We are a consumer brand for educational construction kits and have our products made under contract.
Schools and parents ask us for a tracked robot with two gripping arms, which children from 8 years build and then learn to program.

1. Volume is 20,000 a year. It sells in the middle of the market: cost matters, but it must feel solid.
2. It joins our construction range: M4 screws, holes on an 8 mm grid. Pupils must be able to bolt range pieces onto it.
3. Pupils build it with hand tools. Battery and circuits reach them already enclosed.
4. Built, it fits a classroom storage bay 270 wide, 270 deep and 240 mm high, hands in any position. A child carries it: 1.2 kg at most.
5. It drives at 0.5 m/s on a level floor and climbs a short 35 degree ramp.
6. It crosses mat edges and cables 3 mm high without a hard jolt to the electronics.
7. It takes a ball of 60 to 70 mm and 50 g from a child's hand and carries it.
8. It tells floor colours apart and follows a line.
9. A child in front of it can read its screen and reach its stick and keys. That unit comes off by hand, to be swapped between robots.
10. It drives for 40 minutes on a charge and recharges overnight by USB-C.
11. With the chassis held, it bears a child's push of 50 N on the back of the head.
12. Indoor use; toy safety to EN 71-1 and EN IEC 62115.
13. Some of the build should need no screws and give the robot character.
14. The maker is a general contract manufacturer with plastics, metalworking, rubber, finishing, electronics and packing, and the usual suppliers of stock, tooling, motors, batteries and hardware.

The designer's answer:

**What sets the sizes**

I take 1 kg as the working mass; the drawn volumes come to 1.1 to 1.2 kg, so I also check at 1.2. Three cases decide most of the structure: the ramp for the drives, the 50 N push for everything between head and beam, and the storage bay for the layout. The 8 mm grid fixes nearly every hole position.

**1. A three-cornered track around an upright plate**

- Each side has a T-shaped plate, 3 mm thick, with the drive wheel at the rear, an equal idler 112 mm ahead and a small idler 64 mm above axle height.
- A flat two-wheel loop saves one idler. But the plate lies under the inner edge of the 30 mm track, so its upright arm, which holds the springing, would cut through a low return run. The top idler lifts the track over it.
- The track centres are 196 mm apart against 112 mm between ground axles, short enough to turn by skidding.
- The plates leave 168 mm between them. Two gearmotors with their cans parallel to the shaft take 2 × 65.3 = 131 mm, leaving 37 mm for plugs.

**2. Track units that rock**

- Rigid units are cheapest but pass every mat edge to the boards. Vertical slides need long guides, because the floor pushes 28 mm outboard of any guide at the pivot line.
- So each unit rocks about a 4 mm fore-and-aft shaft, held upright by two coil shocks. A stroke of 3.5 mm gives 15 degrees of lean and about 5.5 mm of drop.
- The springs are 2.2 N/mm, compressed 2.4 mm as fitted: 5.3 N each. At a 12.5 mm lever two give 133 N mm. Standing asks about 4.9 N × 28 mm less 25 N mm for the unit's own weight, or 112 N mm. The margin is small, and at 1.2 kg it is gone: 5.9 × 28 − 25 = 140 N mm. So a threaded ring adjusts the preload; one turn of 0.5 mm adds 27.
- A rubber washer ends the inward stroke; the piston ends the outward one.

**3. Drive torque, and what limits it**

- On 35 degrees each drive needs 9.81 × sin 35° × 0.0301 / 2 = 0.085 N m, plus about 0.04 for rolling: 0.125 N m. The gearmotor is rated at 0.078, so the ramp is a short overload.
- The driver limits current to give 0.2 N m. At that torque the D bore's edge in the acetal hub sees 3 × 200 / (1.32² × 7.4) = 46.5 MPa. At the motor's stall of 0.49 N m it would see 114 MPa, above acetal's yield of about 65.
- 200 rpm at a 30.1 mm pitch radius gives 0.63 m/s.
- The rubber track has fine inner teeth and two rows of guide lugs. It is moulded 1.7 % short, so its stretch replaces a tensioner. It pulls with an estimated 7 N, or 4 N at the long end of tolerance. Peak drive pull is 6.6 N; half of that comes off the slack run, which keeps at least 0.7 N when new. How far the rubber relaxes is to be tested; a shorter loop would make up for it.

**4. Carrying the head through the push**

The head leans back 30 degrees, so the screen faces up toward the child. It stands on one post behind the beam's middle. The push acts 86 mm up the leaning body from the bend that joins it to the post.

- *Body bracket.* The range's 3 mm bent bracket would see 4,800 N mm on 17.1 mm³ at its hole row, 281 MPa, and yield. I use a separate 6 mm section with fewer holes: 4,800 / 96 = 50 MPa.
- *Carrier plate, 2 mm.* The shield case pulls its tongue with 50 × 88 / 48 = 92 N. At the hole row 32 mm below, 92 × 32 / 23 = 128 MPa, against about 160 for 5052-H32. This is the highest stress of the four. The foot may see more: at its screws to the bracket, 4,800 N mm gives 97 MPa over the full width, but 4,800 / 26.4 = 182 over a strip as wide as the tongue's root.
- *Post, 8 × 24 mm.* 6,600 / 138 = 48 MPa at its lowest holes.
- *Studs at its foot.* 7,000 / 4 / 2 = 875 N each, or 100 MPa in M4 steel. These studs belong to the standoffs that hang the floor sensor, so two pieces do both jobs.

**5. Arms that close on the ball**

- A claw with a separate lift could reach the floor but needs another drive. Two arms, each on one small servo, can both gesture and grip. They swing about axes parallel to the leaning body, so the structure takes most of the ball's weight.
- The servo's peak of 0.15 N m gives about 2.8 N at 54 mm. The fingers have a heel that reaches behind the ball's middle, so shape holds it as well as friction.
- Palm and fingers are flat plates, slotted together and tied by an elastic band.

**6. Power, boards and leads**

- One 18650 cell of 2.5 Ah lies across the shield. Level driving takes an estimated 3 A: 2.5 / 3 = 50 minutes. The charger gives 0.5 A, so at least 5 hours.
- Both tracks blocked and both hands gripping draw (22.8 + 17.5) / 0.9 / 3.2 = 14 A. The cell is rated at 20 A and the fuse at 15 A.
- The controller docks on two unequally placed pegs, which enter before its pins. Two hooks catch behind springy bars and let go at a pull.
- Four colour sensors look down from a tray about 12 mm above the floor, closed on top by a lid.
- Six-core motor leads run behind the body and down beside the post. They need slack, since a motor's tail drops about 13 mm as its unit leans. Three-core leads serve the arms and a four-core lead the floor sensor.

**7. The build without screws**

A backpack of flat plates closes with tabs, slots and elastic bands; only its shelf is bolted. Two ears share the shield's upper screws.

**Making, at 20,000 sets**

- Cross beam, post and brackets: 6063 extrusions, sawn, drilled and anodised. Constant sections carry slots and screw ports at no machining cost.
- Track and carrier plates: 5052 sheet, pierced and blanked.
- Wheels: moulded acetal. Yokes and hands, ears, backpack, caps, tray and its lid: moulded ABS. The four case shells: clear polycarbonate. Deep walls have draft.
- Tracks: compression-moulded natural rubber.
- Shock bodies, eyes, rings and seats: turned 6061. Rods: cold-headed stainless steel. Springs: coiled stainless wire.
- Bushes, collars, axle spacers, shafts and standoffs: turned from brass, aluminium and steel bar. Shock spacers: moulded nylon. Boards: FR4.
- Bought: gearmotors, servos, cell, screen, speaker, antenna, switches, connectors, rubber washers, elastic bands and fasteners.

**Assembly and service**

1. The factory closes the shield and the controller with four tapping screws each, glues the lid onto the floor sensor's tray and assembles the shocks.
2. Pupils bolt U brackets, post and floor sensor to the beam, then the body bracket and backpack shelf.
3. They build the track units, then add pivot shafts, shocks, motors and drive wheels.
4. Carrier, servos and arms follow, then shield, ears, controller and backpack.
5. Leads are plugged in and the tracks stretched on last.

There are 60 M4 screws and 40 nuts, turned with a hexagon key and a spanner. The 16 small screws in hubs, servo horns and collars take a cross-head screwdriver. Front axles, hub screws, standoff studs and shock threads need thread-locking compound. On the first three, which pupils fit, it is a dry patch put on at the factory, never a liquid. A track comes off without tools.

**Check against the brief**

- Range grid: met, with free 4.2 mm holes 8 mm apart in the track plates and four M4 inserts in the shield's face. Hand tools, screwless build: met.
- Enclosed circuits: met but for the dock's 14 pins, which stand 3.2 mm bare while the controller is off; they need a shroud, which isn't in the model yet. The floor sensor's board would lie open on top in its tray, so a moulded lid is glued on at the factory. Only the socket and, below, the sensors' windows stay open. The standoffs are shorter by the lid's 1.5 mm, so the tray hangs no lower for it.
- Storage bay: met. 231 mm long with hands at full reach, 226 wide standing and 239 with both units leaned fully, 210 high.
- Mass: 1.1 to 1.2 kg by estimate, too near the limit of 1.2 to call met; to be weighed, with the backpack's plates the first to lighten.
- Speed: met, 0.63 m/s at the loaded motor speed.
- Ramp: torque is met, 0.15 N m at 1.2 kg against 0.2. The estimated centre of mass, 72 mm high and 64 ahead of the rear axle, tips at 42 degrees. Grip needs a friction coefficient of 0.7; to be tested.
- Mat edges: to be tested. The tray's screw heads clear the floor by 9.4 mm standing and by 3.9 mm if both units lean fully. Hung 2 mm lower, they would keep only 1.9 mm and could touch a 3 mm edge. The price is that the colour sensors ride 2 mm higher too, on a board whose underside is 16 mm up.
- Ball: to be tested. The hands can't reach one on the floor, which I accept.
- Line and colours: to be tested, also as the tray sinks with the springs.
- Screen unit: position met; removal by hand hangs on the hooks' release force, which is to be worked out and tested.
- Running time: 50 minutes by estimate; to be tested. Overnight charging: met by charge current.
- 50 N push: the sums hold for the carrier's tongue, body bracket, post and studs, with 128 MPa at most. The carrier's foot round its bracket may yield: it must be worked out as a plate, then thickened or strapped under its screw heads if it passes 160 MPa. The clear case, its threaded inserts and the cross beam with its end joints are to be tested.
- Toy safety: to be tested, above all the pointed fingers and the battery circuit. The palm's prongs beside the fingertips would be sharp if they ended 1 mm wide and square, so they end 3 mm wide with rounded corners. The fuse lets blocked tracks and gripping hands draw on, so the shield's software, which isn't there yet, must cut a motor whose encoder stands still and, by the current sensor for each servo, ease one that keeps straining, without dropping the ball; a heating test has to set both delays.
- Cost: not costed. The turned shocks are the likeliest place to save.

design.py (build123d, millimetres) builds the pieces and their assembly, and ends with product, the parts list, where each made piece names the folder of its shop programs. Its other words: bodies: what moves as one, the first standing still; joins: how the copies of a body hold; joints: a tree, each at 0 in the pose drawn; stops: copies that meet at the end of a range; loops: pins that close a linkage; couples: gears, screws, belts and cables; rolls: how it runs on the floor; springs: their two ends; cables: drawn only; order: each copy with the way it comes from, and how far; show: about six seconds of the product at work; along: threaded on before the wire is fixed; yearly: how many are made in a year; spec: the ratings, loads, sizes and flows of such a product; drives: what moves each axis; tools: tool points with their payload. Part 1 of 3:

FILE: design.py
"""Tracked coding robot: a screw-together rover with two sprung track units, two gripping arms and a clear controller."""
from functools import cache
from math import acos, atan2, cos, degrees, hypot, radians, sin, sqrt, tan

from build123d import *

# The robot looks toward -y. Side +1 is its left (+x), side -1 its right.
SIDES = (1, -1)
ON_BASE = (Align.CENTER, Align.CENTER, Align.MIN)

# ---- The kit's grid: strips three holes wide, for M4
GRID = 8
STRIP = 3 * GRID
HOLE = 4.2
M4 = 4
CORNER = 2
EDGE_BREAK = 0.3
ROWS = (-GRID, 0, GRID)
PAIR = (-GRID, GRID)

# ---- Wheels: timing pulleys of MXL pitch, 2.032
TOOTH_DEPTH = 0.7
LARGE_TEETH, SMALL_TEETH = 90, 62
LARGE_R, SMALL_R = 28.85, 19.8
WHEEL_W = 8
WHEEL_WEB = 2
WHEEL_RIM = 2
WHEEL_BOSS = 8.3
WHEEL_BORE = 8
HUB_L = 9
HUB_SEAT = 3  # depth of the centre screw's head
BUSH_D, BUSH_L, BUSH_BORE = 7.8, 4.1, 4.1  # two to a wheel, end to end
BUSH_FLANGE_D, BUSH_FLANGE = 10, 1
SPACER_D, SPACER_L = 7, 3
AXLE_SPACER_D, AXLE_SPACER_L = 10, 6  # metal, so that the axle screw keeps its clamping force
LEAD_IN, HUB_PLAY = 0.5, 0.05  # chamfer at the mouth of a bore, and the play of the motor's shaft in its hub

# ---- Track
TRACK_W = 30
BAND = 2.5
PAD_H = 2.5
# The loop, of 70 Shore A, is so much tighter than the wheels all round. Stretched on by 1.7 %, it pulls with 7 N, and with 4 N at the long end
# of the mould's tolerance, so its return run stays taut at the drive's peak pull of 6.7 N. It is cured in its running shape, not as a ring
TRACK_GRIP = 1.2
TRACK_TEETH, TRACK_TOOTH = 218, (1.14, 0.76, 0.5)  # foot, tip and height; stretched, the band's middle has the drive wheel's pitch
PADS = 36
PAD_L = 8.6
PAD_SWEEP = 2.4
LUG_H, LUG_L, LUG_T = 3.5, 7, 2
LUG_GAP = 8.6

# ---- Track unit
AXLE_Z = LARGE_R - TRACK_GRIP + BAND + PAD_H
FRONT_Y, REAR_Y, TOP_RISE = -5 * GRID, 9 * GRID, 8 * GRID
PLATE_T = 3
PLATE_HALF, PLATE_TOP = 52, 72
MOTOR_BOLT_Y, BRACKET_BOLT_Y, SHOCK_BOLT_RISE = 6 * GRID, 3 * GRID, 5 * GRID
ANGLE_T, ANGLE_LEG = 2, 25.8
ANGLE_HOLES = (6, 14, 22)
U_T, U_LEG, U_W = 2, 26, 28.4
U_CENTRE, U_DIAGONAL, U_BORE = 14, 6, 8
U_CORNER = 5  # rounder than the other brackets', to pass the servo's bracket at full camber
ANGLE_Y = STRIP / 2 - ANGLE_T  # outer faces of the pivot brackets, inside the U

# ---- Cross frame
BEAM_T, BEAM_L, POST_L = 8, 96, 64
BEAM_SLOT_W, BEAM_SLOT_DEPTH = 3.2, 5
BEAM_FLUTE_W, BEAM_FLUTE_DEPTH = 4, 0.5
BEAM_PORT, BEAM_THREAD = 3.3, 7  # M4 in the ends
POST_Y = GRID  # the post and its bracket carry the body from behind
PIVOT_X = BEAM_L / 2 + U_CENTRE + GRID
PLATE_X = PIVOT_X + ANGLE_HOLES[1]
WHEEL_X = PLATE_X + PLATE_T + AXLE_SPACER_L + BUSH_FLANGE + BUSH_L
BENT_T, BENT_LEG, BENT_ANGLE = 3, 30, 120
BENT_HOLES = (10, 18, 26)
BENT_PORT_AT, BENT_PORT_D, BENT_BULB_D = 3.6, 3.3, 6.2
LEAN = BENT_ANGLE - 90
BODY_BRACKET_T, BODY_BRACKET_LIP = 6, (2, 1.5)  # it carries the whole body, and its lip lies behind the post
SHELF_Z = AXLE_Z + BEAM_T / 2 + POST_L + BENT_T

# ---- Suspension
SHAFT_D, SHAFT_L, SHAFT_FLAT, SHAFT_LEAD = 4, 56, 3.5, 0.7
COLLAR_D, COLLAR_L, COLLAR_BORE = 9, 6, 4.1
SET_SCREW_L = 8
LOW_EYE = (BEAM_L / 2 + U_CENTRE - U_DIAGONAL, AXLE_Z - U_DIAGONAL)
HIGH_EYE = (PLATE_X - U_CENTRE - U_DIAGONAL, AXLE_Z + SHOCK_BOLT_RISE - U_DIAGONAL)
SHOCK_L = hypot(HIGH_EYE[0] - LOW_EYE[0], HIGH_EYE[1] - LOW_EYE[1])
EYE_R, EYE_W, EYE_BORE, EYE_NECK, EYE_FLAT = 3.75, 4, 4.1, 4.5, 4.8
END_PLAY = 0.2
SHOCK_Y = U_W / 2 + SPACER_L + END_PLAY + EYE_W / 2
CAP_D, CAP_TOP = 9.5, 9
PLUG_FLANGE_TOP, PLUG_THREAD, PLUG_TOP, PLUG_RELIEF, RELIEF_DEPTH = 5.8, 5, 12, 1.2, 0.35
FINE_PITCH = 0.5  # threads of plug and ring
BARREL_D, BARREL_BORE, BARREL_TOP, GLAND_AT, GLAND_BORE = 6, 4.5, 24, 20, 3.1  # bore and gland
RING_THREAD, RING_THREAD_TOP, RING_D, RING_AT, RING_T = 7, 13.5, 10, 9.8, 1.8
ROD_D, ROD_PITCH, PISTON_D, PISTON_L, ROD_TOP, ROD_THREAD = 3, 0.5, 4.4, 3, 32.5, 4
SEAT_AT, SEAT_D, SEAT_RIM, SEAT_CONE, SEAT_SPIGOT_D, SEAT_SPIGOT_L = 29.5, 10, 1.3, 2.4, 7.2, 1
ROD_KEY, ROD_KEY_DEPTH = 2, 1.6  # hexagon socket in the piston, which holds the rod while the seat is screwed on
SEAT_TAP, SEAT_DRILL = 4.7, 6
BUMPER_BORE, BUMPER_D, BUMPER_T = 2.8, 6, 1  # rubber washer, stretched onto the rod
SPRING_D, SPRING_WIRE, SPRING_COILS, SPRING_FREE = 9.2, 0.9, 4.5, 20.3
SPRING_AT = RING_AT + RING_T
STROKE = SEAT_AT - SEAT_SPIGOT_L - BUMPER_T - BARREL_TOP

# ---- Gearmotor: two M4 at 16 on three faces, 4 mm D shaft
GEARBOX_T, GEARBOX_FRONT, GEARBOX_REAR = 22, 36, 12
MOTOR_OFFSET, MOTOR_NECK, MOTOR_CAN_L, MOTOR_L = 24, 8, 30, 65.3
MOTOR_SHAFT_L = 9

# ---- Body: X across, Y up the leaning carrier from the arms' centre line, Z out of its face
CARRIER_T, CARRIER_W, CARRIER_NECK, CARRIER_WING = 2, 88, 75, 22
CARRIER_BOTTOM, CARRIER_TOP, TONGUE_TOP, TONGUE_ROOT = 4, 38, 86, 48
SKIRT_X = 4 * GRID
LEG_X, LEG_YS, TONGUE_LEG_Y = 4 * GRID, (4 * GRID, 15 * GRID), 10 * GRID
EAR_T, TIP_R = 3, 0.6
EAR_ROOT = [(-1.5, 10), (-5, 3.5), (-5, -7), (0, -12), (7, -9.5), (11, 2)]  # round its screw, behind the shield
EAR_BLADE = [(14, 4), (19.5, 20.5), (17, 21), (18, 25), (21, 24.5), (24.5, 36), (11.5, 33)]

# ---- Arms
SERVO_T, SERVO_H, SERVO_NOSE, SERVO_TAIL, SERVO_BOLT = 12, 27, 6.5, 22.5, 18
SERVO_X = SKIRT_X + GRID + ANGLE_HOLES[0] + SERVO_T / 2
SERVO_Z = -CARRIER_T - ANGLE_T + ANGLE_HOLES[2] + SERVO_BOLT
SERVO_PIN_D, SERVO_PIN_L = 4, 4.5
HORN_W, HORN_L, HORN_AT, HORN_TOP, HORN_R = 6, 7.8, 14, 17.5, 1
YOKE_T, YOKE_WEB_AT, YOKE_FRONT, YOKE_TAIL = 10, 7.8, 21, 5
LINK_AT = 7.3
YOKE_TOP, YOKE_BOTTOM, YOKE_WALL = 20, -16.3, 2
YOKE_R, JAW_R = 0.8, 0.6  # inside corners of pockets and channel, and of the jaws, which the servo's case passes
YOKE_BOLT = LINK_AT + BENT_LEG - BENT_HOLES[2]
ARM_SPLAY = 30
SHEET = 3  # black plates of hands and backpack
PALM_HALF, PALM_REAR, PALM_WING, PALM_TIP = 17, -2, 25, 42
PRONG_W, PRONG_R = 3, 1.2  # the palm's prongs end blunt
LAP_AT, BAND_XS = 23, (7, 19.5)  # where the slots of palm and finger meet, and where the elastic band crosses them
TAB_GRIP, NOTCH_W, NOTCH_DEPTH = 0.06, 1.4, 0.8
FINGER_BACK, FINGER_BEND, FINGER_TIP = 10, 34, (45, 0)
# The edge that faces the ball. Its heel reaches behind the ball's middle, so that a hard ball is held by shape and not by friction alone
FINGER_EDGE = [(PALM_REAR, -3), (4, -6), (10, -26), (15, -26), (19, -13), (24, -9), (36, -9), (FINGER_TIP[0], -4)]
PALM_WINDOW = [(4, -4), (11.5, -2), (11.5, 2), (4, 4)]
BAND_D = 1.2

# ---- Backpack: y as the robot's, z from the underside of its shelf
PACK_HALF = 45
PACK_FRONT, PACK_REAR = 25, 70
PACK_FLOOR, PACK_LID, PACK_TOP, PACK_BOTTOM = -27, 27, 35.5, -33
PACK_SIDE_FRONT, PACK_SIDE_REAR = PACK_FRONT + 1.5, PACK_REAR + SHEET
PACK_NOSE, PACK_CHIN, PACK_TAIL = (13, 0), -11, (83, 21.5)  # corners of a side plate
VENT, VENT_AT, VENT_PITCH, VENTS = (25, 2), (53.5, 21.3), 3.5, 4
PACK_TAB = (42, 59)
PACK_TAB_OUT, DECK_REAR, SLOT_PLAY = 3.5, PACK_REAR + 2 * SHEET, 0.2
FIN_X, FIN_TAB, FIN_HEAD = 28, (35, 46), (34, 56.5)
FIN_CREST = [(FIN_HEAD[1], 50), (52, 55), (45, 55), (FIN_HEAD[0], 44)]
SHELF_FRONT = 23
SHELF_BOLT_Y = POST_Y - BENT_HOLES[0] + BENT_HOLES[2]

# ---- Shield: battery and driver base
WALL, DRAFT, PIN_DRAFT, INSIDE_R = 1.6, 1.5, 0.6, 0.5
SHUT_OFF = 4  # lean of a window's edges, along which the mould's halves shut on each other
COVER_R, ROOT_R = WALL / 2, WALL / 4  # inside corners between the cover's walls, and at the roots of its ribs
CASE_SCREW_PILOT, CASE_SCREW_HOLE, CASE_SCREW_SEAT_D, CASE_SCREW_BOSS = 1.9, 2.4, 4.6, 7  # for tapping screws of 2.2
SHIELD_W, SHIELD_Y0, SHIELD_Y1 = 84, 20, 126
SHIELD_DIP = 1.5  # of its top edge, between the corner screws
SHIELD_FLOOR, SHIELD_SPLIT, SHIELD_DECK, SHIELD_FACE = 8.4, 17, 22, 35
BAY_Y, SHOULDER_Y, RIDGE_Y, RIDGE_HALF = 55.3, 99.5, 110.5, 25
SCREW_SEAT = 19.4
INSERT_D, INSERT_L, INSERT_YS = 5, 6, (85, 101)
INSERT_BOSS, INSERT_FLOOR = 9, 1.2  # a floor under each keeps screws and dirt off the board
BOSS_D = 8.2
PILOT_D, PILOT_H = 7, 0.8
SEAM_W, SEAM_DEPTH = 0.6, 0.3
SHIELD_SCREWS = [(s * x, y) for x, y in ((14, 28), (18, 118)) for s in SIDES]  # they close the case from behind
SHIELD_SCREW_SEAT, SHIELD_SCREW_JOINT, SHIELD_SCREW_BOSS = 10.9, 14, 5
BOARD_T = 1.6
BOARD_HALF, BOARD_Y0, BOARD_Y1 = 40, 22, 113
BOARD_PEGS = [(x, 109) for x in (-22, 22)]
BOARD_RESTS = [(x, 78.5) for x in (-26, 26)]
CELL_D, CELL_L, CELL_Y, CELL_Z = 18.4, 67.6, 66.5, 23.8  # 18650 with its protection circuit
CELL_WINDOW, CELL_PLAY = (68, 14), 0.3
CRADLE_X = 20
PORT_X = 41.5
MOTOR_PORT_Y, SERVO_PORT_YS = 102.5, (89.5, 78.9)
PORT_WINDOW = (73.7, 109.7)
MOTOR_PORT, SERVO_PORT, BUS_PORT, CELL_PORT = (13.9, 4.8), (10, 4.8), (9.9, 4.8), (13.6, 5.2)  # JST PH 6, three pins at 2.54, PH 4, XT30 with two signal pins
PORT_DEPTH, PORT_PINS = 7.6, 6.25  # from a socket's mouth to its back, and to its solder pins
SERVO_PORT_DEPTH = 6.6  # its back stands behind the cell's end stops
BUS_PORT_Y = SHIELD_Y0 + 0.5
CELL_PORT_AT, CELL_PORT_DEPTH, CELL_PORT_PINS = (14, 53), 12, 10
CELL_POLES, CELL_SENSE, CELL_PIN_HOLE = (-4, 1), 4.5, 1.7  # across that socket: plus and minus, and the thermistor's two pins
POWER_SWITCH_Y = 46
HEADER_AT, HEADER = (-4, 49), (14, 4)  # 2 x 7 pins at 2.0
DOCK_PEG_XS, DOCK_PEG_D, DOCK_PEG_L, DOCK_PEG_LEAD = (-15, 12), 4, 4.8, 1  # pilots of the controller: they fit one way round, and enter before the pins
DOCK_PLAY = 0.2
HOOK_X, HOOK_T, HOOK_W, HOOK_L, BARB = 20, 1.6, 6, 3.8, 0.6  # its two hooks
LEAF_T, LEAF_L, LEAF_GAP = 1.5, 28, 1.2  # the springy bar in the deck behind which each hook catches

# ---- Controller: origin in the middle of its underside
CTRL_W, CTRL_H, CTRL_T, CTRL_WALL = 84, 35, 13, 1.5
CTRL_Y = SHIELD_Y0 + CTRL_H / 2
CTRL_SPLIT, CTRL_BOARD_T = 5.4, 1.2
CTRL_BOARD_TOP = CTRL_SPLIT + CTRL_BOARD_T
CTRL_SCREWS = [(x, y) for x in (-37.5, 37.5) for y in (-13, 13)]
CTRL_SCREW_SEAT = 2
SCREEN, SCREEN_AT = (34.5, 29, 4.4), (2, -0.5)  # 1.44 inch
STICK_AT, STICK_D, STICK_SKIRT_D, STICK_HOLE, STICK_TOP = (-29.5, -0.5), 12, 17, 14.5, 17.5
BUTTON_A_AT, BUTTON_B_AT = (27, 6.5), (27, -8)
BUTTON_W, BUTTON_TRIANGLE_R, BUTTON_TOP, BUTTON_FLANGE, BUTTON_PLAY, BUTTON_TRAVEL = 7.5, 5.6, 14, 1, 0.25, 0.3
KEY_W, KEY_H, KEY_TOP = 5.1, 1.5, 3.5
SENSOR_HOLES = [(-24.5, 12.5), (-19, 12)]
SPEAKER_AT = (-21, -9)
ANTENNA, ANTENNA_AT = (8, 7.5, 0.2), (35.8, -6)  # a film under the cover, clear of the screen
RADIO_AT, RADIO_PLUG, ANTENNA_HOLE = (13, 3), (6, -7), (35, -7.5, 3)  # the module, its coaxial socket, and the lead's way through the board

# ---- Floor sensor: origin under its two screws
TRAY_W, TRAY_D, TRAY_H, TRAY_Y = 77, 28, 6, -2.5
TRAY_LID = 1.5
STANDOFF_L, STANDOFF_HEX = 9.5, 7  # the tray rides 12 above the floor
STUD_L, STUD_THREAD = BEAM_T + 6, 8  # its stud screws beam and post together
STANDOFF_TAP, STANDOFF_DRILL = 5.5, 7
TRAY_Z = AXLE_Z - BEAM_T / 2 - STANDOFF_L - TRAY_LID - TRAY_H
EYES_X, EYES_Y = (-28, -9, 9, 28), -10
SENSOR_PORT_AT = (-22, TRAY_Y + TRAY_D / 2 - 2)


def polar(r, angle):
    return r * cos(radians(angle)), r * sin(radians(angle))


def frame(origin, z_dir, x_dir=None):
    return Plane(origin=origin, x_dir=x_dir, z_dir=z_dir).location


def slab(x0, x1, y0, y1, z0, z1):
    """A block between two corners."""
    return Solid.make_box(x1 - x0, y1 - y0, z1 - z0, Plane((x0, y0, z0)))


def drafted(x0, x1, y0, y1, z0, z1, draft=DRAFT):
    """A block whose sides lean in from z0 to z1, which may lie below it."""
    with BuildPart() as block:
        with BuildSketch(Plane.XY.offset(z0)):
            with Locations(((x0 + x1) / 2, (y0 + y1) / 2)):
                Rectangle(x1 - x0, y1 - y0)
        extrude(amount=z1 - z0, taper=draft)
    return block.part


def window(x0, x1, y0, y1, sill, mouth):
    """An opening in a moulded wall: it has these sizes at its sill, and widens toward its mouth at the parting."""
    flare = abs(mouth - sill) * tan(radians(SHUT_OFF))
    return drafted(x0 - flare, x1 + flare, y0 - flare, y1 + flare, mouth, sill, SHUT_OFF)


def boss(x, y, d, z0, z1, draft=1):
    """A round boss or core pin of diameter d at z0, which narrows toward z1."""
    h = abs(z1 - z0)
    return Solid.make_cone(d / 2, d / 2 - h * tan(radians(draft)), h, Plane((x, y, z0), z_dir=(0, 0, z1 - z0)))


def pin(x, y, d, z0, z1):
    return Solid.make_cylinder(d / 2, z1 - z0, Plane((x, y, z0)))


def sharp_edges(part, least=30):
    """The edges at which the surface turns by more than so many degrees."""
    normals = {}
    for face in part.faces():
        for edge in face.edges():
            normals.setdefault(edge, []).append(face.normal_at(edge @ 0.5))
    return ShapeList(edge for edge, ways in normals.items() if ways[0].get_angle(ways[-1]) > least)


def turned(points):
    """The half section (radius, z) of a round piece."""
    with BuildSketch(Plane.XZ) as section:
        Polygon(*points, align=None)
    return section.sketch


def corner_waste(length, r):
    """What rounding takes off the two far corners of a leg."""
    with BuildSketch() as waste:
        with Locations(*[(length, s * STRIP / 2) for s in SIDES]):
            Rectangle(2 * r, 2 * r)
        with Locations(*[(length - r, s * (STRIP / 2 - r)) for s in SIDES]):
            Circle(r, mode=Mode.SUBTRACT)
    return waste.sketch


def leg_cuts(length, holes, corner=CORNER):
    with BuildSketch() as cuts:
        add(corner_waste(length, corner))
        with Locations(*holes):
            Circle(HOLE / 2)
    return cuts.sketch


# ======================================================================== Aluminium frame
PLATE_HOLES = ([(s * y, z) for s in SIDES for y in (BRACKET_BOLT_Y, -FRONT_Y, MOTOR_BOLT_Y) for z in ROWS if (s * y, z) != (FRONT_Y, 0)]
               + [(y, z) for y in ROWS for z in (0, 3 * GRID, SHOCK_BOLT_RISE, TOP_RISE - GRID, TOP_RISE)] + [(0, z) for z in PAIR])
PLATE_OUTLINE = [(-PLATE_HALF, -STRIP / 2), (PLATE_HALF, -STRIP / 2), (PLATE_HALF, STRIP / 2), (STRIP / 2, STRIP / 2),
                 (STRIP / 2, PLATE_TOP), (-STRIP / 2, PLATE_TOP), (-STRIP / 2, STRIP / 2), (-PLATE_HALF, STRIP / 2)]


@cache
def make_track_plate():
    with BuildPart() as plate:
        with BuildSketch() as face:
            Polygon(*PLATE_OUTLINE, align=None)
            fillet(face.vertices(), CORNER)
            with Locations(*PLATE_HOLES):
                Circle(HOLE / 2, mode=Mode.SUBTRACT)
            with Locations((FRONT_Y, 0)):
                Circle(M4 / 2, mode=Mode.SUBTRACT)  # tapped for the front axle
        extrude(amount=PLATE_T)
    return plate.part


def angle_section():
    with BuildSketch() as section:
        Polygon((0, 0), (ANGLE_LEG, 0), (ANGLE_LEG, ANGLE_T), (ANGLE_T, ANGLE_T), (ANGLE_T, ANGLE_LEG), (0, ANGLE_LEG), align=None)
        fillet(section.vertices().sort_by_distance((0, 0))[0], 1)
        fillet(section.vertices().sort_by_distance((ANGLE_T, ANGLE_T))[0], 0.4)
    return section.sketch


ANGLE_PATTERN = [(a, z) for a in ANGLE_HOLES for z in ROWS]


@cache
def make_angle_bracket():
    with BuildPart() as bracket:
        extrude(angle_section(), amount=STRIP / 2, both=True)
        for face in (Plane.XZ, Plane.YZ):
            extrude(face * leg_cuts(ANGLE_LEG, ANGLE_PATTERN), amount=ANGLE_T + 1, both=True, mode=Mode.SUBTRACT)
    return bracket.part


def u_section():
    with BuildSketch() as section:
        Rectangle(U_LEG, U_W, align=(Align.MIN, Align.CENTER))
        fillet(section.vertices().group_by(Axis.X)[0], 1.5)
        with Locations((U_T, 0)):
            Rectangle(U_LEG, U_W - 2 * U_T, align=(Align.MIN, Align.CENTER), mode=Mode.SUBTRACT)
        fillet(section.vertices().filter_by(lambda v: abs(v.X - U_T) < 0.01), 0.4)
    return section.sketch


U_PATTERN = [(U_CENTRE + i * (U_DIAGONAL if i and j else GRID), j * (U_DIAGONAL if i and j else GRID)) for i in (-1, 0, 1) for j in (-1, 0, 1) if i or j]
U_WEB_PATTERN = [(y, z) for y in ROWS for z in ROWS]


@cache
def make_u_bracket():
    with BuildPart() as bracket:
        extrude(u_section(), amount=STRIP / 2, both=True)
        extrude(Plane.XZ * leg_cuts(U_LEG, U_PATTERN, U_CORNER), amount=U_W, both=True, mode=Mode.SUBTRACT)
        with Locations(Plane.XZ * Pos(U_CENTRE, 0)):
            Hole(U_BORE / 2)
        with BuildSketch(Plane.YZ):
            with Locations(*U_WEB_PATTERN):
                Circle(HOLE / 2)
        extrude(amount=U_T + 1, mode=Mode.SUBTRACT)
    return bracket.part


def bent_section():
    half = BENT_ANGLE / 2
    end, inward = Vector(polar(BENT_LEG, BENT_ANGLE)), Vector(polar(BENT_T, BENT_ANGLE - 90))
    with BuildSketch() as section:
        Polygon((0, 0), (BENT_LEG, 0), (BENT_LEG, BENT_T), polar(BENT_T / sin(radians(half)), half), end + inward, end, align=None)
        fillet(section.vertices().sort_by_distance((0, 0))[0], 2)
        with Locations(polar(BENT_PORT_AT, half)):
            Circle(BENT_BULB_D / 2)
            Circle(BENT_PORT_D / 2, mode=Mode.SUBTRACT)  # screw port along the bend
    return section.sketch


BENT_PATTERN = [(a, z) for a in BENT_HOLES for z in ROWS]
SECOND_LEG = Plane((0, 0, 0), x_dir=polar(1, BENT_ANGLE), z_dir=polar(1, BENT_ANGLE + 90))  # z points out of its outer face


@cache
def make_bent_bracket():
    with BuildPart() as bracket:
        extrude(bent_section(), amount=STRIP / 2, both=True)
        for face in (Plane.XZ, SECOND_LEG):
            extrude(face * leg_cuts(BENT_LEG, BENT_PATTERN), amount=BENT_T + 1, both=True, mode=Mode.SUBTRACT)
    return bracket.part


BODY_BRACKET_RAISE = BODY_BRACKET_T - BENT_T
BODY_BRACKET_HOLES = [(a, z) for a in BENT_HOLES[::2] for z in PAIR]


def body_bracket_section():
    """The bent bracket's angle, twice as thick over the post and behind the carrier; its tail takes the backpack's shelf."""
    end, inward = Vector(polar(BENT_LEG, BENT_ANGLE)), Vector(polar(BODY_BRACKET_T, LEAN))
    lip, step = BENT_HOLES[0] + BEAM_T / 2 + 0.1, BENT_HOLES[1] - 0.5
    lip_w, lip_h = BODY_BRACKET_LIP
    inner_corner = (BODY_BRACKET_T / cos(radians(LEAN)) - BENT_T * tan(radians(LEAN)), BENT_T)
    with BuildSketch() as section:
        Polygon((BODY_BRACKET_RAISE * tan(radians(LEAN)), -BODY_BRACKET_RAISE), (step, -BODY_BRACKET_RAISE), (step, 0), (BENT_LEG, 0), (BENT_LEG, BENT_T),
                (lip + lip_w, BENT_T), (lip + lip_w, BENT_T + lip_h), (lip + LEAD_IN, BENT_T + lip_h), (lip, BENT_T), inner_corner, end + inward, end, align=None)
        fillet(section.vertices().filter_by(lambda v: abs(v.X - lip) > 0.01), 0.5)
    return section.sketch


@cache
def make_body_bracket():
    with BuildPart() as bracket:
        extrude(body_bracket_section(), amount=STRIP / 2, both=True)
        for face, d in ((Plane.XZ, HOLE), (SECOND_LEG, M4)):  # the leaning leg is tapped for the carrier
            with BuildSketch(face):
                with Locations(*BODY_BRACKET_HOLES):
                    Circle(d / 2)
            extrude(amount=BODY_BRACKET_T if d == M4 else BENT_T, both=True, mode=Mode.SUBTRACT)
    return bracket.part


def beam_section():
    """8 x 24, with a screw slot along the top, a flute in each side and two screw ports."""
    with BuildSketch() as section:
        RectangleRounded(STRIP, BEAM_T, 0.5)
        with Locations((0, BEAM_T / 2)):
            Rectangle(BEAM_SLOT_W, 2 * BEAM_SLOT_DEPTH, mode=Mode.SUBTRACT)
        with Locations(*[(s * STRIP / 2, 0) for s in SIDES]):
            Rectangle(2 * BEAM_FLUTE_DEPTH, BEAM_FLUTE_W, mode=Mode.SUBTRACT)
        with Locations(*[(y, 0) for y in PAIR]):
            Circle(BEAM_PORT / 2, mode=Mode.SUBTRACT)
    return section.sketch


def beam_holes(length):
    return [(x, y) for x in range(GRID - length // 2, length // 2, 2 * GRID) for y in PAIR]


def beam(length):
    with BuildPart() as bar:
        extrude(Plane.YZ * beam_section(), amount=length / 2, both=True)
        with Locations(*beam_holes(length)):
            Hole(HOLE / 2)
        for s in SIDES:
            with BuildSketch(Plane.YZ.offset(s * length / 2)):
                with Locations(*[(y, 0) for y in PAIR]):
                    Circle(M4 / 2)
            extrude(amount=-s * BEAM_THREAD, mode=Mode.SUBTRACT)
    return bar.part


@cache
def make_cross_beam():
    return beam(BEAM_L)


@cache
def make_post():
    return beam(POST_L)


CARRIER_HALF = [(CARRIER_W / 2, CARRIER_BOTTOM), (CARRIER_W / 2, CARRIER_WING), (CARRIER_NECK / 2, CARRIER_WING + 5), (CARRIER_NECK / 2, CARRIER_TOP),
                (TONGUE_ROOT / 2, CARRIER_TOP), (STRIP / 2, TONGUE_TOP)]
CARRIER_OUTLINE = CARRIER_HALF + [(-x, y) for x, y in CARRIER_HALF[::-1]]
CARRIER_HOLES = ([(x * GRID, GRID) for x in range(-5, 6)] + [(s * 5 * GRID, 2 * GRID) for s in SIDES] + [(s * LEG_X, LEG_YS[0]) for s in SIDES]
                 + [(x, y) for x in PAIR for y in (3 * GRID, 6 * GRID, 8 * GRID, TONGUE_LEG_Y)])
CARRIER_SLOT, CARRIER_SLOT_AT = (20, GRID), (3 * GRID, 16.5)  # ways for the leads


@cache
def make_carrier_plate():
    with BuildPart() as plate:
        with BuildSketch() as face:
            Polygon(*CARRIER_OUTLINE, align=None)
            fillet(face.vertices(), CORNER)
            with Locations(*CARRIER_HOLES):
                Circle(HOLE / 2, mode=Mode.SUBTRACT)
            with Locations(*[(s * CARRIER_SLOT_AT[0], CARRIER_SLOT_AT[1]) for s in SIDES]):
                SlotOverall(*CARRIER_SLOT, mode=Mode.SUBTRACT)
        extrude(amount=CARRIER_T)
    return plate.part


# ======================================================================== Wheels and tracks
def wheel_holes(reach):
    return [(i * GRID, j * GRID) for i in range(-reach, reach + 1) for j in range(-reach, reach + 1) if 0 < abs(i) + abs(j) <= reach]


def wheel_disc(teeth, radius, reach, hub_d):
    """A toothed rim on a thin web, with a ring round each grid hole."""
    step = 360 / teeth
    flanks = ((radius, -0.14), (radius, 0.14), (radius - TOOTH_DEPTH, 0.32), (radius - TOOTH_DEPTH, 0.68))
    with BuildPart() as disc:
        with BuildSketch():
            Polygon(*[polar(r, (k + f) * step) for k in range(teeth) for r, f in flanks], align=None)
            with Locations(*wheel_holes(reach)):
                Circle(HOLE / 2, mode=Mode.SUBTRACT)
        extrude(amount=WHEEL_W / 2, both=True)
        with BuildSketch(mode=Mode.PRIVATE) as pockets:
            Circle(radius - TOOTH_DEPTH - WHEEL_RIM)
            with Locations(*wheel_holes(reach)):
                Circle(WHEEL_BOSS / 2, mode=Mode.SUBTRACT)
            Circle(hub_d / 2, mode=Mode.SUBTRACT)
            fillet(pockets.vertices().filter_by(lambda v: abs(v.Y) > 0.01), 0.4)
        for s in SIDES:
            extrude(Pos(0, 0, s * WHEEL_WEB / 2) * pockets.sketch, amount=WHEEL_W, dir=(0, 0, s), mode=Mode.SUBTRACT)
    return disc.part


def idler(teeth, radius, reach):
    with BuildPart() as wheel:
        add(wheel_disc(teeth, radius, reach, WHEEL_BORE + 3))
        Hole(WHEEL_BORE / 2)
        chamfer(wheel.edges().filter_by(GeomType.CIRCLE).filter_by(lambda e: abs(e.radius - WHEEL_BORE / 2) < 0.01 and e.is_closed), LEAD_IN)
    return wheel.part


@cache
def make_large_idler():
    return idler(LARGE_TEETH, LARGE_R, 3)


@cache
def make_small_idler():
    return idler(SMALL_TEETH, SMALL_R, 2)


def d_section(d, across):
    with BuildSketch() as section:
        Circle(d / 2)
        with Locations((across - d / 2, 0)):
            Rectangle(d, d, align=(Align.MIN, Align.CENTER), mode=Mode.SUBTRACT)
    return section.sketch


HUB_FLOOR = PLATE_X + MOTOR_SHAFT_L - WHEEL_X


@cache
def make_drive_wheel():
    with BuildPart() as wheel:
        add(wheel_disc(LARGE_TEETH, LARGE_R, 3, WHEEL_BOSS))
        add(boss(0, 0, GRID, -WHEEL_W / 2, -WHEEL_W / 2 - HUB_L))
        extrude(Pos(0, 0, HUB_FLOOR) * d_section(SHAFT_D + HUB_PLAY, SHAFT_FLAT + HUB_PLAY), amount=HUB_L, dir=(0, 0, -1), mode=Mode.SUBTRACT)
        chamfer(wheel.faces().sort_by(Axis.Z)[0].inner_wires()[0].edges(), LEAD_IN)
        with Locations((0, 0, WHEEL_W / 2)):
            CounterBoreHole(1.35, 2.7, HUB_SEAT)
    return wheel.part


BUSH_SECTION = [(BUSH_BORE / 2, 0), (BUSH_FLANGE_D / 2 - 0.2, 0), (BUSH_FLANGE_D / 2, 0.2), (BUSH_FLANGE_D / 2, BUSH_FLANGE), (BUSH_D / 2, BUSH_FLANGE),
                (BUSH_D / 2, BUSH_FLANGE + BUSH_L - 0.3), (BUSH_D / 2 - 0.3, BUSH_FLANGE + BUSH_L), (BUSH_BORE / 2, BUSH_FLANGE + BUSH_L)]


@cache
def make_idler_bush():
    with BuildPart() as bush:
        revolve(turned(BUSH_SECTION), Axis.Z)
    return bush.part


@cache
def make_spacer():
    with BuildPart() as tube:
        add(boss(0, 0, SPACER_D, 0, SPACER_L))
        add(boss(0, 0, HOLE + 0.02 * SPACER_L, SPACER_L, 0, PIN_DRAFT), mode=Mode.SUBTRACT)
    return tube.part


@cache
def make_axle_spacer():
    with BuildPart() as spacer:
        Cylinder(AXLE_SPACER_D / 2, AXLE_SPACER_L, align=ON_BASE)
        chamfer(spacer.edges().filter_by(GeomType.CIRCLE), EDGE_BREAK)
        Hole(HOLE / 2)
    return spacer.part


TRACK_WHEELS = [((FRONT_Y, 0), LARGE_R), ((REAR_Y, 0), LARGE_R), ((0, TOP_RISE), SMALL_R)]


def track_loop(grow):
    """The line round the three wheels that lies so far outside the band's inner face."""
    grow -= TRACK_GRIP
    pairs = list(zip(TRACK_WHEELS, TRACK_WHEELS[1:] + TRACK_WHEELS[:1]))
    normals = [degrees(atan2(q[1] - p[1], q[0] - p[0]) - acos((r - s) / hypot(q[0] - p[0], q[1] - p[1]))) for (p, r), (q, s) in pairs]
    with BuildLine() as loop:
        for ((p, r), (q, s)), normal, following in zip(pairs, normals, normals[1:] + normals[:1]):
            Line(Vector(p) + Vector(polar(r + grow, normal)), Vector(q) + Vector(polar(s + grow, normal)))
            CenterArc(q, s + grow, normal, (following - normal) % 360)
    return loop.wire()


def track_pad():
    """A crowned chevron: x along the run, y outward from the band's inner face, z across."""
    edge = TRACK_W / 2
    rows = [(edge - 0.3, 0.3), (edge - 2.5, PAD_H - 0.4), (3, PAD_H)]
    with BuildPart() as pad:
        for z, high in [(-z, h) for z, h in rows] + rows[::-1]:
            shift = PAD_SWEEP * (0.5 - (abs(z) - 3) / (edge - 3))
            with BuildSketch(Plane.XY.offset(z)):
                Polygon(*[(shift + s * (PAD_L / 2 - 0.3 * h), BAND + h) for s, h in ((-1, -1.4), (1, -1.4), (1, high), (-1, high))], align=None)
        loft(ruled=True)
    return pad.part


def track_lug():
    """A guide lug that runs beside the wheel, with its buttress."""
    with BuildPart() as lug:
        with BuildSketch(Plane.XY.offset(LUG_GAP / 2)):
            Polygon((-LUG_L / 2, 0.6), (-LUG_L / 2 + 1.5, -LUG_H), (LUG_L / 2 - 1.5, -LUG_H), (LUG_L / 2, 0.6), align=None)
        extrude(amount=LUG_T)
        with BuildSketch(Plane.YZ):
            Polygon((0.5, LUG_GAP / 2 + 1), (0.5, LUG_GAP / 2 + 7), (-LUG_H, LUG_GAP / 2 + 4), (-LUG_H, LUG_GAP / 2 + 1), align=None)
        extrude(amount=LUG_T / 2, both=True)
    return lug.part


def track_tooth():
    foot, tip, high = TRACK_TOOTH
    with BuildPart() as tooth:
        with BuildSketch(Plane.XY.offset(-WHEEL_W / 2)):
            Polygon((-foot / 2, 0.1), (-tip / 2, -high), (tip / 2, -high), (foot / 2, 0.1), align=None)
        extrude(amount=WHEEL_W)
    return tooth.part


@cache
def track_seats(count):
    """Places on the band's inner face, evenly spaced along its middle, which keeps its length as it bends."""
    middle = track_loop(BAND / 2)
    ways = [(middle @ (k / count), middle % (k / count)) for k in range(count)]
    return [Plane(at - ahead.cross(Vector(0, 0, 1)) * BAND / 2, x_dir=ahead, z_dir=(0, 0, -1)) for at, ahead in ways]


def in_mesh(s, wheel, teeth, near=0):
    """The turn of a wheel, close to near, that puts its gaps on the track's teeth."""
    centre, radius = TRACK_WHEELS[wheel]
    spokes = [seat.origin - Vector(centre) for seat in track_seats(TRACK_TEETH)]
    wrapped = [spoke for spoke in spokes if spoke.length < radius - TRACK_GRIP + 0.001]
    middle, step = wrapped[len(wrapped) // 2], 360 / teeth
    return Rot(0, 0, near + (s * degrees(atan2(middle.Y, middle.X)) - near) % step - step / 2)


@cache
def make_track():
    pad, lug, tooth = track_pad(), track_lug(), track_tooth()
    with BuildPart() as track:
        extrude(Face(track_loop(BAND), [track_loop(0)]), amount=TRACK_W / 2, both=True)
        add([seat * piece for seat in track_seats(PADS) for piece in (pad, lug, Rot(0, 180, 0) * lug)] + [seat * tooth for seat in track_seats(TRACK_TEETH)])
    return track.part


# ======================================================================== Suspension
@cache
def make_shaft():
    with BuildPart() as shaft:
        Cylinder(SHAFT_D / 2, SHAFT_L)
        chamfer(shaft.edges().filter_by(GeomType.CIRCLE), SHAFT_LEAD)
        extrude(d_section(SHAFT_D + 1, SHAFT_FLAT + 0.5), amount=SHAFT_L, both=True, mode=Mode.INTERSECT)
    return shaft.part


@cache
def make_collar():
    with BuildPart() as collar:
        Cylinder(COLLAR_D / 2, COLLAR_L)
        chamfer(collar.edges().filter_by(GeomType.CIRCLE), EDGE_BREAK)
        Hole(COLLAR_BORE / 2)
        with BuildSketch(Plane.YZ):
            Circle(1.5)  # M3
        extrude(amount=COLLAR_D, mode=Mode.SUBTRACT)
    return collar.part


def shock_eye_end():
    """A ball on a neck that runs along +z, with two flats and a cross hole."""
    with BuildPart() as end:
        Sphere(EYE_R)
        Cylinder(EYE_NECK / 2, EYE_FLAT, align=ON_BASE)
        Box(3 * EYE_R, EYE_W, 4 * EYE_R, mode=Mode.INTERSECT)
        Cylinder(EYE_BORE / 2, 2 * EYE_W, rotation=(90, 0, 0), mode=Mode.SUBTRACT)
    return end.part


# The pieces of a shock, except its spring and bumper, share one origin, the lower eye; z runs along the shock.
PLUG_SECTION = [(0, EYE_FLAT), (CAP_D / 2, EYE_FLAT), (CAP_D / 2, PLUG_FLANGE_TOP), (PLUG_THREAD / 2 - RELIEF_DEPTH, PLUG_FLANGE_TOP),
                (PLUG_THREAD / 2 - RELIEF_DEPTH, PLUG_FLANGE_TOP + PLUG_RELIEF),
                (PLUG_THREAD / 2, PLUG_FLANGE_TOP + PLUG_RELIEF), (PLUG_THREAD / 2, PLUG_TOP - 0.4), (PLUG_THREAD / 2 - 0.4, PLUG_TOP), (0, PLUG_TOP)]
BARREL_TAP_TOP = PLUG_TOP + 1
BARREL_OUTSIDE = [(CAP_D / 2, PLUG_FLANGE_TOP), (CAP_D / 2, CAP_TOP), (RING_THREAD / 2 - RELIEF_DEPTH, CAP_TOP),
                  (RING_THREAD / 2 - RELIEF_DEPTH, CAP_TOP + PLUG_RELIEF), (RING_THREAD / 2, CAP_TOP + PLUG_RELIEF),
                  (RING_THREAD / 2, RING_THREAD_TOP - 0.5), (BARREL_D / 2, RING_THREAD_TOP), (BARREL_D / 2, BARREL_TOP - 0.3), (BARREL_D / 2 - 0.3, BARREL_TOP)]
BARREL_INSIDE = [(GLAND_BORE / 2, BARREL_TOP), (GLAND_BORE / 2, GLAND_AT), (BARREL_BORE / 2, GLAND_AT), (BARREL_BORE / 2, BARREL_TAP_TOP),
                 (PLUG_THREAD / 2, BARREL_TAP_TOP), (PLUG_THREAD / 2, PLUG_FLANGE_TOP)]
ROD_SECTION = [(0, GLAND_AT - PISTON_L), (PISTON_D / 2, GLAND_AT - PISTON_L), (PISTON_D / 2, GLAND_AT), (ROD_D / 2, GLAND_AT),
               (ROD_D / 2, ROD_TOP - 0.3), (ROD_D / 2 - 0.3, ROD_TOP), (0, ROD_TOP)]
SEAT_BOTTOM = SEAT_AT - SEAT_SPIGOT_L
SEAT_SECTION = [(0, SEAT_BOTTOM), (SEAT_SPIGOT_D / 2, SEAT_BOTTOM), (SEAT_SPIGOT_D / 2, SEAT_AT), (SEAT_D / 2, SEAT_AT), (SEAT_D / 2, SEAT_AT + SEAT_RIM),
                (EYE_NECK / 2, SEAT_AT + SEAT_RIM + SEAT_CONE), (EYE_NECK / 2, SHOCK_L - EYE_FLAT), (0, SHOCK_L - EYE_FLAT)]


@cache
def make_shock_eye():
    with BuildPart() as plug:
        revolve(turned(PLUG_SECTION), Axis.Z)
        add(shock_eye_end())
    return plug.part


@cache
def make_shock_body():
    with BuildPart() as barrel:
        revolve(turned(BARREL_OUTSIDE + BARREL_INSIDE), Axis.Z)
    return barrel.part


@cache
def make_preload_ring():
    with BuildPart() as ring:
        with Locations((0, 0, RING_AT)):
            Cylinder(RING_D / 2, RING_T, align=ON_BASE)
        Hole(RING_THREAD / 2)
    return ring.part


@cache
def make_shock_rod():
    with BuildPart() as rod:
        revolve(turned(ROD_SECTION), Axis.Z)
        with BuildSketch(Plane.XY.offset(GLAND_AT - PISTON_L)):
            RegularPolygon(ROD_KEY / 2, 6, major_radius=False)
        extrude(amount=ROD_KEY_DEPTH, mode=Mode.SUBTRACT)
    return rod.part


@cache
def make_bumper():
    with BuildPart() as bumper:
        Cylinder(BUMPER_D / 2, BUMPER_T, align=ON_BASE)
        Hole(BUMPER_BORE / 2)
    return bumper.part


@cache
def make_spring_seat():
    with BuildPart() as seat:
        revolve(turned(SEAT_SECTION), Axis.Z)
        add(Pos(0, 0, SHOCK_L) * Rot(180, 0, 0) * shock_eye_end())
        add([pin(0, 0, ROD_D, SEAT_BOTTOM, SEAT_BOTTOM + SEAT_TAP), pin(0, 0, ROD_D - ROD_PITCH, SEAT_BOTTOM, SEAT_BOTTOM + SEAT_DRILL)], mode=Mode.SUBTRACT)
    return seat.part


@cache
def make_shock_spring():
    with BuildPart() as spring:
        Cylinder(SPRING_D / 2, SEAT_AT - SPRING_AT, align=ON_BASE)
        Hole(SPRING_D / 2 - SPRING_WIRE)
    return spring.part


# ======================================================================== Arms: z is the servo's axis, x runs out along the arm
YOKE_JAW = SERVO_H / 2 + 0.3
YOKE_BOSS = HOLE / 2 + 1.7  # solid from face to face round each screw
POCKET_LOW, POCKET_HIGH, POCKET_FLOOR = YOKE_BOTTOM + YOKE_WALL + 0.3, HORN_TOP - 0.5, YOKE_WEB_AT + 1.7
YOKE_POCKETS = [(POCKET_LOW, -4.5, YOKE_BOLT + YOKE_BOSS), (POCKET_LOW, -GRID - YOKE_BOSS, POCKET_FLOOR), (-2.5, 2.5, POCKET_FLOOR),
                (4.5, POCKET_HIGH, YOKE_BOLT + YOKE_BOSS), (GRID + YOKE_BOSS, POCKET_HIGH, POCKET_FLOOR)]


def yoke_pockets():
    with BuildPart(mode=Mode.PRIVATE) as pockets:
        add([Plane.YZ * drafted(YOKE_WALL - YOKE_T / 2, YOKE_T / 2 - YOKE_WALL, z0, z1, YOKE_FRONT + 1, floor, 1) for z0, z1, floor in YOKE_POCKETS])
        fillet(sharp_edges(pockets.part).filter_by(lambda e: e.is_interior), YOKE_R)
        fillet(sharp_edges(pockets.part).filter_by(lambda e: e.center().X < YOKE_FRONT), YOKE_R)
    return pockets.solids()


def flared_mouth(width):
    """The lead-in of a slot that opens at the yoke's tail."""
    half = [(2 * LEAD_IN - YOKE_TAIL, width / 2), (-YOKE_TAIL, width / 2 + LEAD_IN), (-YOKE_TAIL - 15, width / 2 + LEAD_IN)]
    with BuildSketch(mode=Mode.PRIVATE) as mouth:
        Polygon(*half, *[(x, -y) for x, y in half[::-1]], align=None)
    return mouth.sketch


def yoke_slots():
    """The channel for the horn and the fork for the servo's pin, both open to the rear."""
    with BuildPart() as slots:
        with BuildSketch(Plane.XY.offset(HORN_TOP)):
            with Locations((HORN_L - HORN_W / 2 - 10, 0)):
                SlotCenterToCenter(20, HORN_W + 0.1)
            add(flared_mouth(HORN_W + 0.1))
        extrude(amount=YOKE_JAW - JAW_R - HORN_TOP)
        fillet(slots.edges().group_by(Axis.Z)[-1].sort_by(Axis.X)[1:], YOKE_R)
        with BuildSketch(Plane.XY.offset(-SERVO_H / 2)):
            with Locations((-7, 0)):
                SlotCenterToCenter(14, SERVO_PIN_D + 0.25)
            add(flared_mouth(SERVO_PIN_D + 0.25))
        extrude(amount=-5)
    return slots.part

@cache
def make_yoke():
    with BuildPart() as yoke:
        with BuildSketch(Plane.XZ) as side:
            Polygon((-YOKE_TAIL, YOKE_BOTTOM), (YOKE_FRONT, YOKE_BOTTOM), (YOKE_FRONT, HORN_AT), (YOKE_WEB_AT + 2, YOKE_TOP), (-YOKE_TAIL, YOKE_TOP),
                    (-YOKE_TAIL, YOKE_JAW + 0.1), (YOKE_WEB_AT, YOKE_JAW + 0.1), (YOKE_WEB_AT, -YOKE_JAW), (-YOKE_TAIL, -YOKE_JAW), align=None)
            fillet(side.vertices().filter_by(lambda v: abs(v.X - YOKE_WEB_AT) < 0.01), JAW_R)
        extrude(amount=YOKE_T / 2, both=True, taper=1)
        add([*yoke_pockets(), yoke_slots(), pin(0, 0, 2.7, HORN_AT, YOKE_TOP + 1)], mode=Mode.SUBTRACT)
        with BuildSketch(Plane.XZ):
            with Locations(*[(YOKE_BOLT, z) for z in PAIR]):
                Circle(HOLE / 2)
        extrude(amount=YOKE_T, both=True, taper=-PIN_DRAFT, mode=Mode.SUBTRACT)
    return yoke.part


PALM_HOLES = [(a, y) for a in BENT_HOLES[::2] for y in PAIR]


def notched_tab(span, root, out):
    """Points (outward, along) of a tab through a plate; just outside the plate, the elastic band lies in a notch in each edge and keeps it on."""
    a, b, face = span[0] - TAB_GRIP / 2, span[1] + TAB_GRIP / 2, root + SHEET
    edge = [(root, 0), (face, 0), (face, NOTCH_DEPTH), (face + NOTCH_W, NOTCH_DEPTH), (face + NOTCH_W, 0), (out - 0.6, 0), (out, 0.6)]
    return [(u, a + v) for u, v in edge] + [(u, b - v) for u, v in edge[::-1]]


def band_notches(edge):
    """The two notches in an edge in which the hand's elastic band lies."""
    with BuildSketch(mode=Mode.PRIVATE) as notches:
        with Locations(*[(x, edge) for x in BAND_XS]):
            Rectangle(NOTCH_W, 2 * NOTCH_DEPTH)
    return notches.sketch


@cache
def make_palm():
    """On each side a wing and a prong; a finger slides into the slot between them."""
    inner, outer = PALM_HALF + TAB_GRIP / 2, PALM_HALF + SHEET - TAB_GRIP / 2
    half = [(PALM_REAR + 3, 4), (PALM_REAR, 6), (PALM_REAR, outer), (BAND_XS[0] - 2, PALM_WING), (BENT_LEG - 2, PALM_WING), (PALM_TIP, outer + 0.3 + PRONG_W),
            (PALM_TIP, outer + 0.3), (PALM_TIP - 2, outer), (LAP_AT, outer), (LAP_AT, inner), (PALM_TIP - 2, inner), (PALM_TIP, inner - 0.3),
            (PALM_TIP, inner - 0.3 - PRONG_W), (BENT_LEG, STRIP / 2 + 1)]
    with BuildPart() as palm:
        with BuildSketch() as face:
            Polygon(*[(x, -y) for x, y in half], *half[::-1], align=None)
            fillet(face.vertices().group_by(Axis.X)[-1], PRONG_R)
            Polygon(*PALM_WINDOW, align=None, mode=Mode.SUBTRACT)
            add([band_notches(s * PALM_WING) for s in SIDES], mode=Mode.SUBTRACT)
            with Locations(*PALM_HOLES):
                Circle(HOLE / 2, mode=Mode.SUBTRACT)
        extrude(amount=SHEET)
    return palm.part


@cache
def make_finger():
    """x along the hand, y out of the palm's back; the hollow inner edge takes a ball, and the slot takes the palm."""
    with BuildPart() as finger:
        with BuildSketch() as face:
            Polygon(*FINGER_EDGE, FINGER_TIP, (FINGER_BEND, FINGER_BACK), (PALM_REAR + 4, FINGER_BACK), (PALM_REAR, FINGER_BACK - 4), align=None)
            fillet(face.vertices(), TIP_R)
            Polygon((PALM_REAR, -LEAD_IN), (PALM_REAR + 1, 0), (LAP_AT, 0), (LAP_AT, SHEET), (PALM_REAR + 1, SHEET), (PALM_REAR, SHEET + LEAD_IN), align=None, mode=Mode.SUBTRACT)
            add(band_notches(FINGER_BACK), mode=Mode.SUBTRACT)
        extrude(amount=SHEET / 2, both=True)
    return finger.part


@cache
def make_ear():
    """Origin at its screw."""
    with BuildPart() as ear:
        with BuildSketch() as face:
            Polygon(*EAR_ROOT, *EAR_BLADE, align=None)
            fillet(face.vertices(), TIP_R)
            Circle(HOLE / 2, mode=Mode.SUBTRACT)
        extrude(amount=EAR_T)
    return ear.part


# ======================================================================== Backpack: flat plates, slotted together
PACK_INNER = PACK_HALF - SHEET
PACK_VENTS = [(VENT_AT[0], VENT_AT[1] - VENT_PITCH * k) for k in range(VENTS)]
BACK_TAB = 38  # half the width of the back panel's tabs, which stand in shelf and lid
STRUT_Y = POST_Y + BEAM_T / 2 + 0.2  # the floor's nose leans on the post when the pack is pressed down


def deck_outline(front, rear):
    """A level plate with a tab through each side plate."""
    half = [(PACK_INNER, front), *notched_tab(PACK_TAB, PACK_INNER, PACK_HALF + PACK_TAB_OUT), (PACK_INNER, rear)]
    with BuildSketch() as deck:
        Polygon(*half, *[(-x, y) for x, y in half[::-1]], align=None)
    return deck.sketch


def upright_slots(fin, play=0):
    """Slots for both fins and the back panel."""
    with BuildSketch() as slots:
        with Locations(*[(s * (FIN_X + SHEET / 2), sum(fin) / 2) for s in SIDES]):
            Rectangle(SHEET + play, fin[1] - fin[0] + play)
        with Locations((0, PACK_REAR + SHEET / 2)):
            Rectangle(2 * BACK_TAB + SLOT_PLAY, SHEET + SLOT_PLAY)
    return slots.sketch


@cache
def make_pack_floor():
    with BuildPart() as floor:
        with BuildSketch():
            add(deck_outline(PACK_FRONT, PACK_REAR - 6))
            with Locations((0, STRUT_Y)):
                RectangleRounded(2 * GRID, STRIP, CORNER, align=(Align.CENTER, Align.MIN))
            add(upright_slots(FIN_TAB), mode=Mode.SUBTRACT)
        extrude(amount=SHEET)
    return floor.part


@cache
def make_pack_shelf():
    with BuildPart() as shelf:
        with BuildSketch():
            add(deck_outline(SHELF_FRONT, DECK_REAR))
            with Locations((0, SHELF_BOLT_Y)):
                RectangleRounded(STRIP + 6, 2 * GRID, CORNER)  # tongue on the post's bracket
            add(upright_slots(FIN_TAB), mode=Mode.SUBTRACT)
            with Locations(*[(x, SHELF_BOLT_Y) for x in PAIR]):
                Circle(HOLE / 2, mode=Mode.SUBTRACT)
        extrude(amount=SHEET)
    return shelf.part


@cache
def make_pack_lid():
    with BuildPart() as lid:
        with BuildSketch():
            add(deck_outline(PACK_FRONT + 3, DECK_REAR))
            add(upright_slots(FIN_HEAD, SLOT_PLAY), mode=Mode.SUBTRACT)
        extrude(amount=SHEET)
    return lid.part


@cache
def make_pack_side():
    """x is the robot's y, y is its z."""
    with BuildPart() as side:
        with BuildSketch():
            Polygon((PACK_SIDE_FRONT, PACK_BOTTOM), (PACK_SIDE_REAR, PACK_BOTTOM), PACK_TAIL, (PACK_SIDE_REAR, PACK_TOP), (PACK_SIDE_FRONT, PACK_TOP),
                    PACK_NOSE, (PACK_SIDE_FRONT, PACK_CHIN), align=None)
            with Locations(*[(sum(PACK_TAB) / 2, z + SHEET / 2) for z in (PACK_FLOOR, 0, PACK_LID)]):
                Rectangle(PACK_TAB[1] - PACK_TAB[0], SHEET, mode=Mode.SUBTRACT)
            with Locations(*PACK_VENTS):
                Rectangle(*VENT, mode=Mode.SUBTRACT)
        extrude(amount=SHEET / 2, both=True)
    return side.part


@cache
def make_pack_back():
    with BuildPart() as back:
        with BuildSketch():
            Rectangle(2 * BACK_TAB, PACK_TOP, align=(Align.CENTER, Align.MIN))
            with Locations((0, SHEET)):
                Rectangle(2 * PACK_INNER - SLOT_PLAY, PACK_LID - SHEET - SLOT_PLAY, align=(Align.CENTER, Align.MIN))
        extrude(amount=SHEET)
    return back.part


@cache
def make_pack_fin():
    """A divider between shelf and lid, whose head stands out of the lid."""
    a, b, top = FIN_TAB[0] - TAB_GRIP / 2, FIN_TAB[1] + TAB_GRIP / 2, PACK_LID - SLOT_PLAY
    with BuildPart() as fin:
        with BuildSketch():
            Polygon((SHELF_FRONT + 0.5, SHEET), (a, SHEET), (a, 0.6), (a + 0.6, 0), (b - 0.6, 0), (b, 0.6), (b, SHEET), (PACK_REAR - 6, SHEET), (PACK_REAR - 6, top),
                    (FIN_HEAD[1], top), *FIN_CREST, (FIN_HEAD[0], top), (SHELF_FRONT + 0.5, top), align=None)
        extrude(amount=SHEET / 2, both=True)
    return fin.part


# ======================================================================== Shield, in the body's frame
LEGS = [(s * LEG_X, y) for y in LEG_YS for s in SIDES]
TONGUE_LEGS = [(x, TONGUE_LEG_Y) for x in PAIR]
INSERTS = [(x, y) for y in INSERT_YS for x in PAIR]
BOARD_Z = SHIELD_SPLIT - BOARD_T


def shield_plan(inset):
    half = [(SHIELD_W / 2, SHIELD_Y0), (SHIELD_W / 2, SHIELD_Y1), (RIDGE_HALF + 2, SHIELD_Y1), (RIDGE_HALF - 2, SHIELD_Y1 - SHIELD_DIP)]
    with BuildSketch(Plane.XY.offset(SHIELD_SPLIT)) as plan:
        Polygon(*half, *[(-x, y) for x, y in half[::-1]], align=None)
        corners = plan.vertices().filter_by(lambda v: abs(v.X) > SHIELD_W / 2 - 1).group_by(Axis.Y)
        fillet(corners[-1], 7)
        fillet(plan.vertices().group_by(Axis.Y)[0], 3)
        if inset:
            offset(amount=-inset, kind=Kind.INTERSECTION)
    return plan.sketch


def cover_body(inset):
    """The cover's outer shape, or the room that lies so far inside it."""
    face, deck, slope = SHIELD_FACE - inset, SHIELD_DECK - inset, inset * tan(radians(22.5))
    rise = face - deck + 1
    with BuildPart() as body:
        extrude(shield_plan(inset), amount=face - SHIELD_SPLIT, taper=DRAFT)
        with BuildSketch(Plane.YZ):
            Polygon((0, deck), (BAY_Y + inset, deck), (BAY_Y + inset + rise * tan(radians(DRAFT)), face + 1), (0, face + 1), align=None)  # the controller's bay
            Polygon((RIDGE_Y - slope - 1, face + 1), (RIDGE_Y - slope - 1 + rise, deck), (SHIELD_Y1 + 5, deck), (SHIELD_Y1 + 5, face + 1), align=None)
        extrude(amount=SHIELD_W, both=True, mode=Mode.SUBTRACT)
        for s in SIDES:  # the shoulders fall away to the corner screws
            for z, x, y in ((deck, RIDGE_HALF - inset + 0.5, SHOULDER_Y - slope - 1 + rise), (face + 1, RIDGE_HALF - inset, SHOULDER_Y - slope - 1)):
                with BuildSketch(Plane.XY.offset(z)):
                    with Locations((s * (x + SHIELD_W) / 2, (y + SHIELD_Y1 + 5) / 2)):
                        Rectangle(SHIELD_W - x, SHIELD_Y1 + 5 - y)
            loft(ruled=True, mode=Mode.SUBTRACT)
        fillet(sharp_edges(body.part, 60).filter_by(lambda e: e.is_interior), COVER_R + inset)
        fillet(body.edges().group_by(Axis.Z)[-1], 1.2)
    return body.part


def cover_room():
    """The hollow of the cover, round in every corner: the deck with the vault over the cell, and the ridge."""
    face, deck, slope = SHIELD_FACE - WALL, SHIELD_DECK - WALL, WALL * tan(radians(22.5))
    rise, lean = face - deck, tan(radians(DRAFT))
    flank = RIDGE_HALF - WALL + (face - SHIELD_SPLIT) * lean
    with BuildPart(mode=Mode.PRIVATE) as ridge:
        add(drafted(-flank, flank, SHOULDER_Y - 5, SHIELD_Y1 - SHIELD_DIP - WALL, SHIELD_SPLIT, face))
        split(bisect_by=Plane((0, RIDGE_Y - slope, face), z_dir=(0, 1, 1)), keep=Keep.BOTTOM)
        fillet(ridge.edges().filter_by(lambda e: e.center().Z > SHIELD_SPLIT + 1), COVER_R)
    with BuildPart() as room:
        with BuildSketch(Plane.YZ) as section:
            Polygon((0, 0), (SHIELD_Y1, 0), (SHIELD_Y1, deck), (SHOULDER_Y - slope + rise, deck), (SHOULDER_Y - slope, face),
                    (BAY_Y + WALL + rise * lean, face), (BAY_Y + WALL, deck), (0, deck), align=None)
            fillet(section.vertices().group_by(Axis.Y)[1].sort_by(Axis.X)[1:3], COVER_R + WALL)
        extrude(amount=SHIELD_W, both=True)
        extrude(shield_plan(WALL), amount=SHIELD_FACE - SHIELD_SPLIT, taper=DRAFT, mode=Mode.INTERSECT)
        fillet(sharp_edges(room.part).filter_by(lambda e: e.center().Z > deck - 0.01), COVER_R)
        add(ridge.part)
    return room.part


def base_body(inset):
    with BuildPart() as body:
        extrude(shield_plan(inset), amount=SHIELD_FLOOR + inset - SHIELD_SPLIT, taper=DRAFT)
        fillet(body.edges().group_by(Axis.Z)[0], WALL + INSIDE_R - inset)
    return body.part


def cell_room():
    return Solid.make_cylinder(CELL_D / 2 + CELL_PLAY, SHIELD_W, Plane((-SHIELD_W / 2, CELL_Y, CELL_Z), z_dir=(1, 0, 0)))


def cover_windows():
    """Openings for the sockets in both sides, open to the parting."""
    return [window(s * PORT_X - 3.5, s * PORT_X + 3.5, *PORT_WINDOW, SHIELD_SPLIT + 5.1, SHIELD_SPLIT - 1) for s in SIDES]
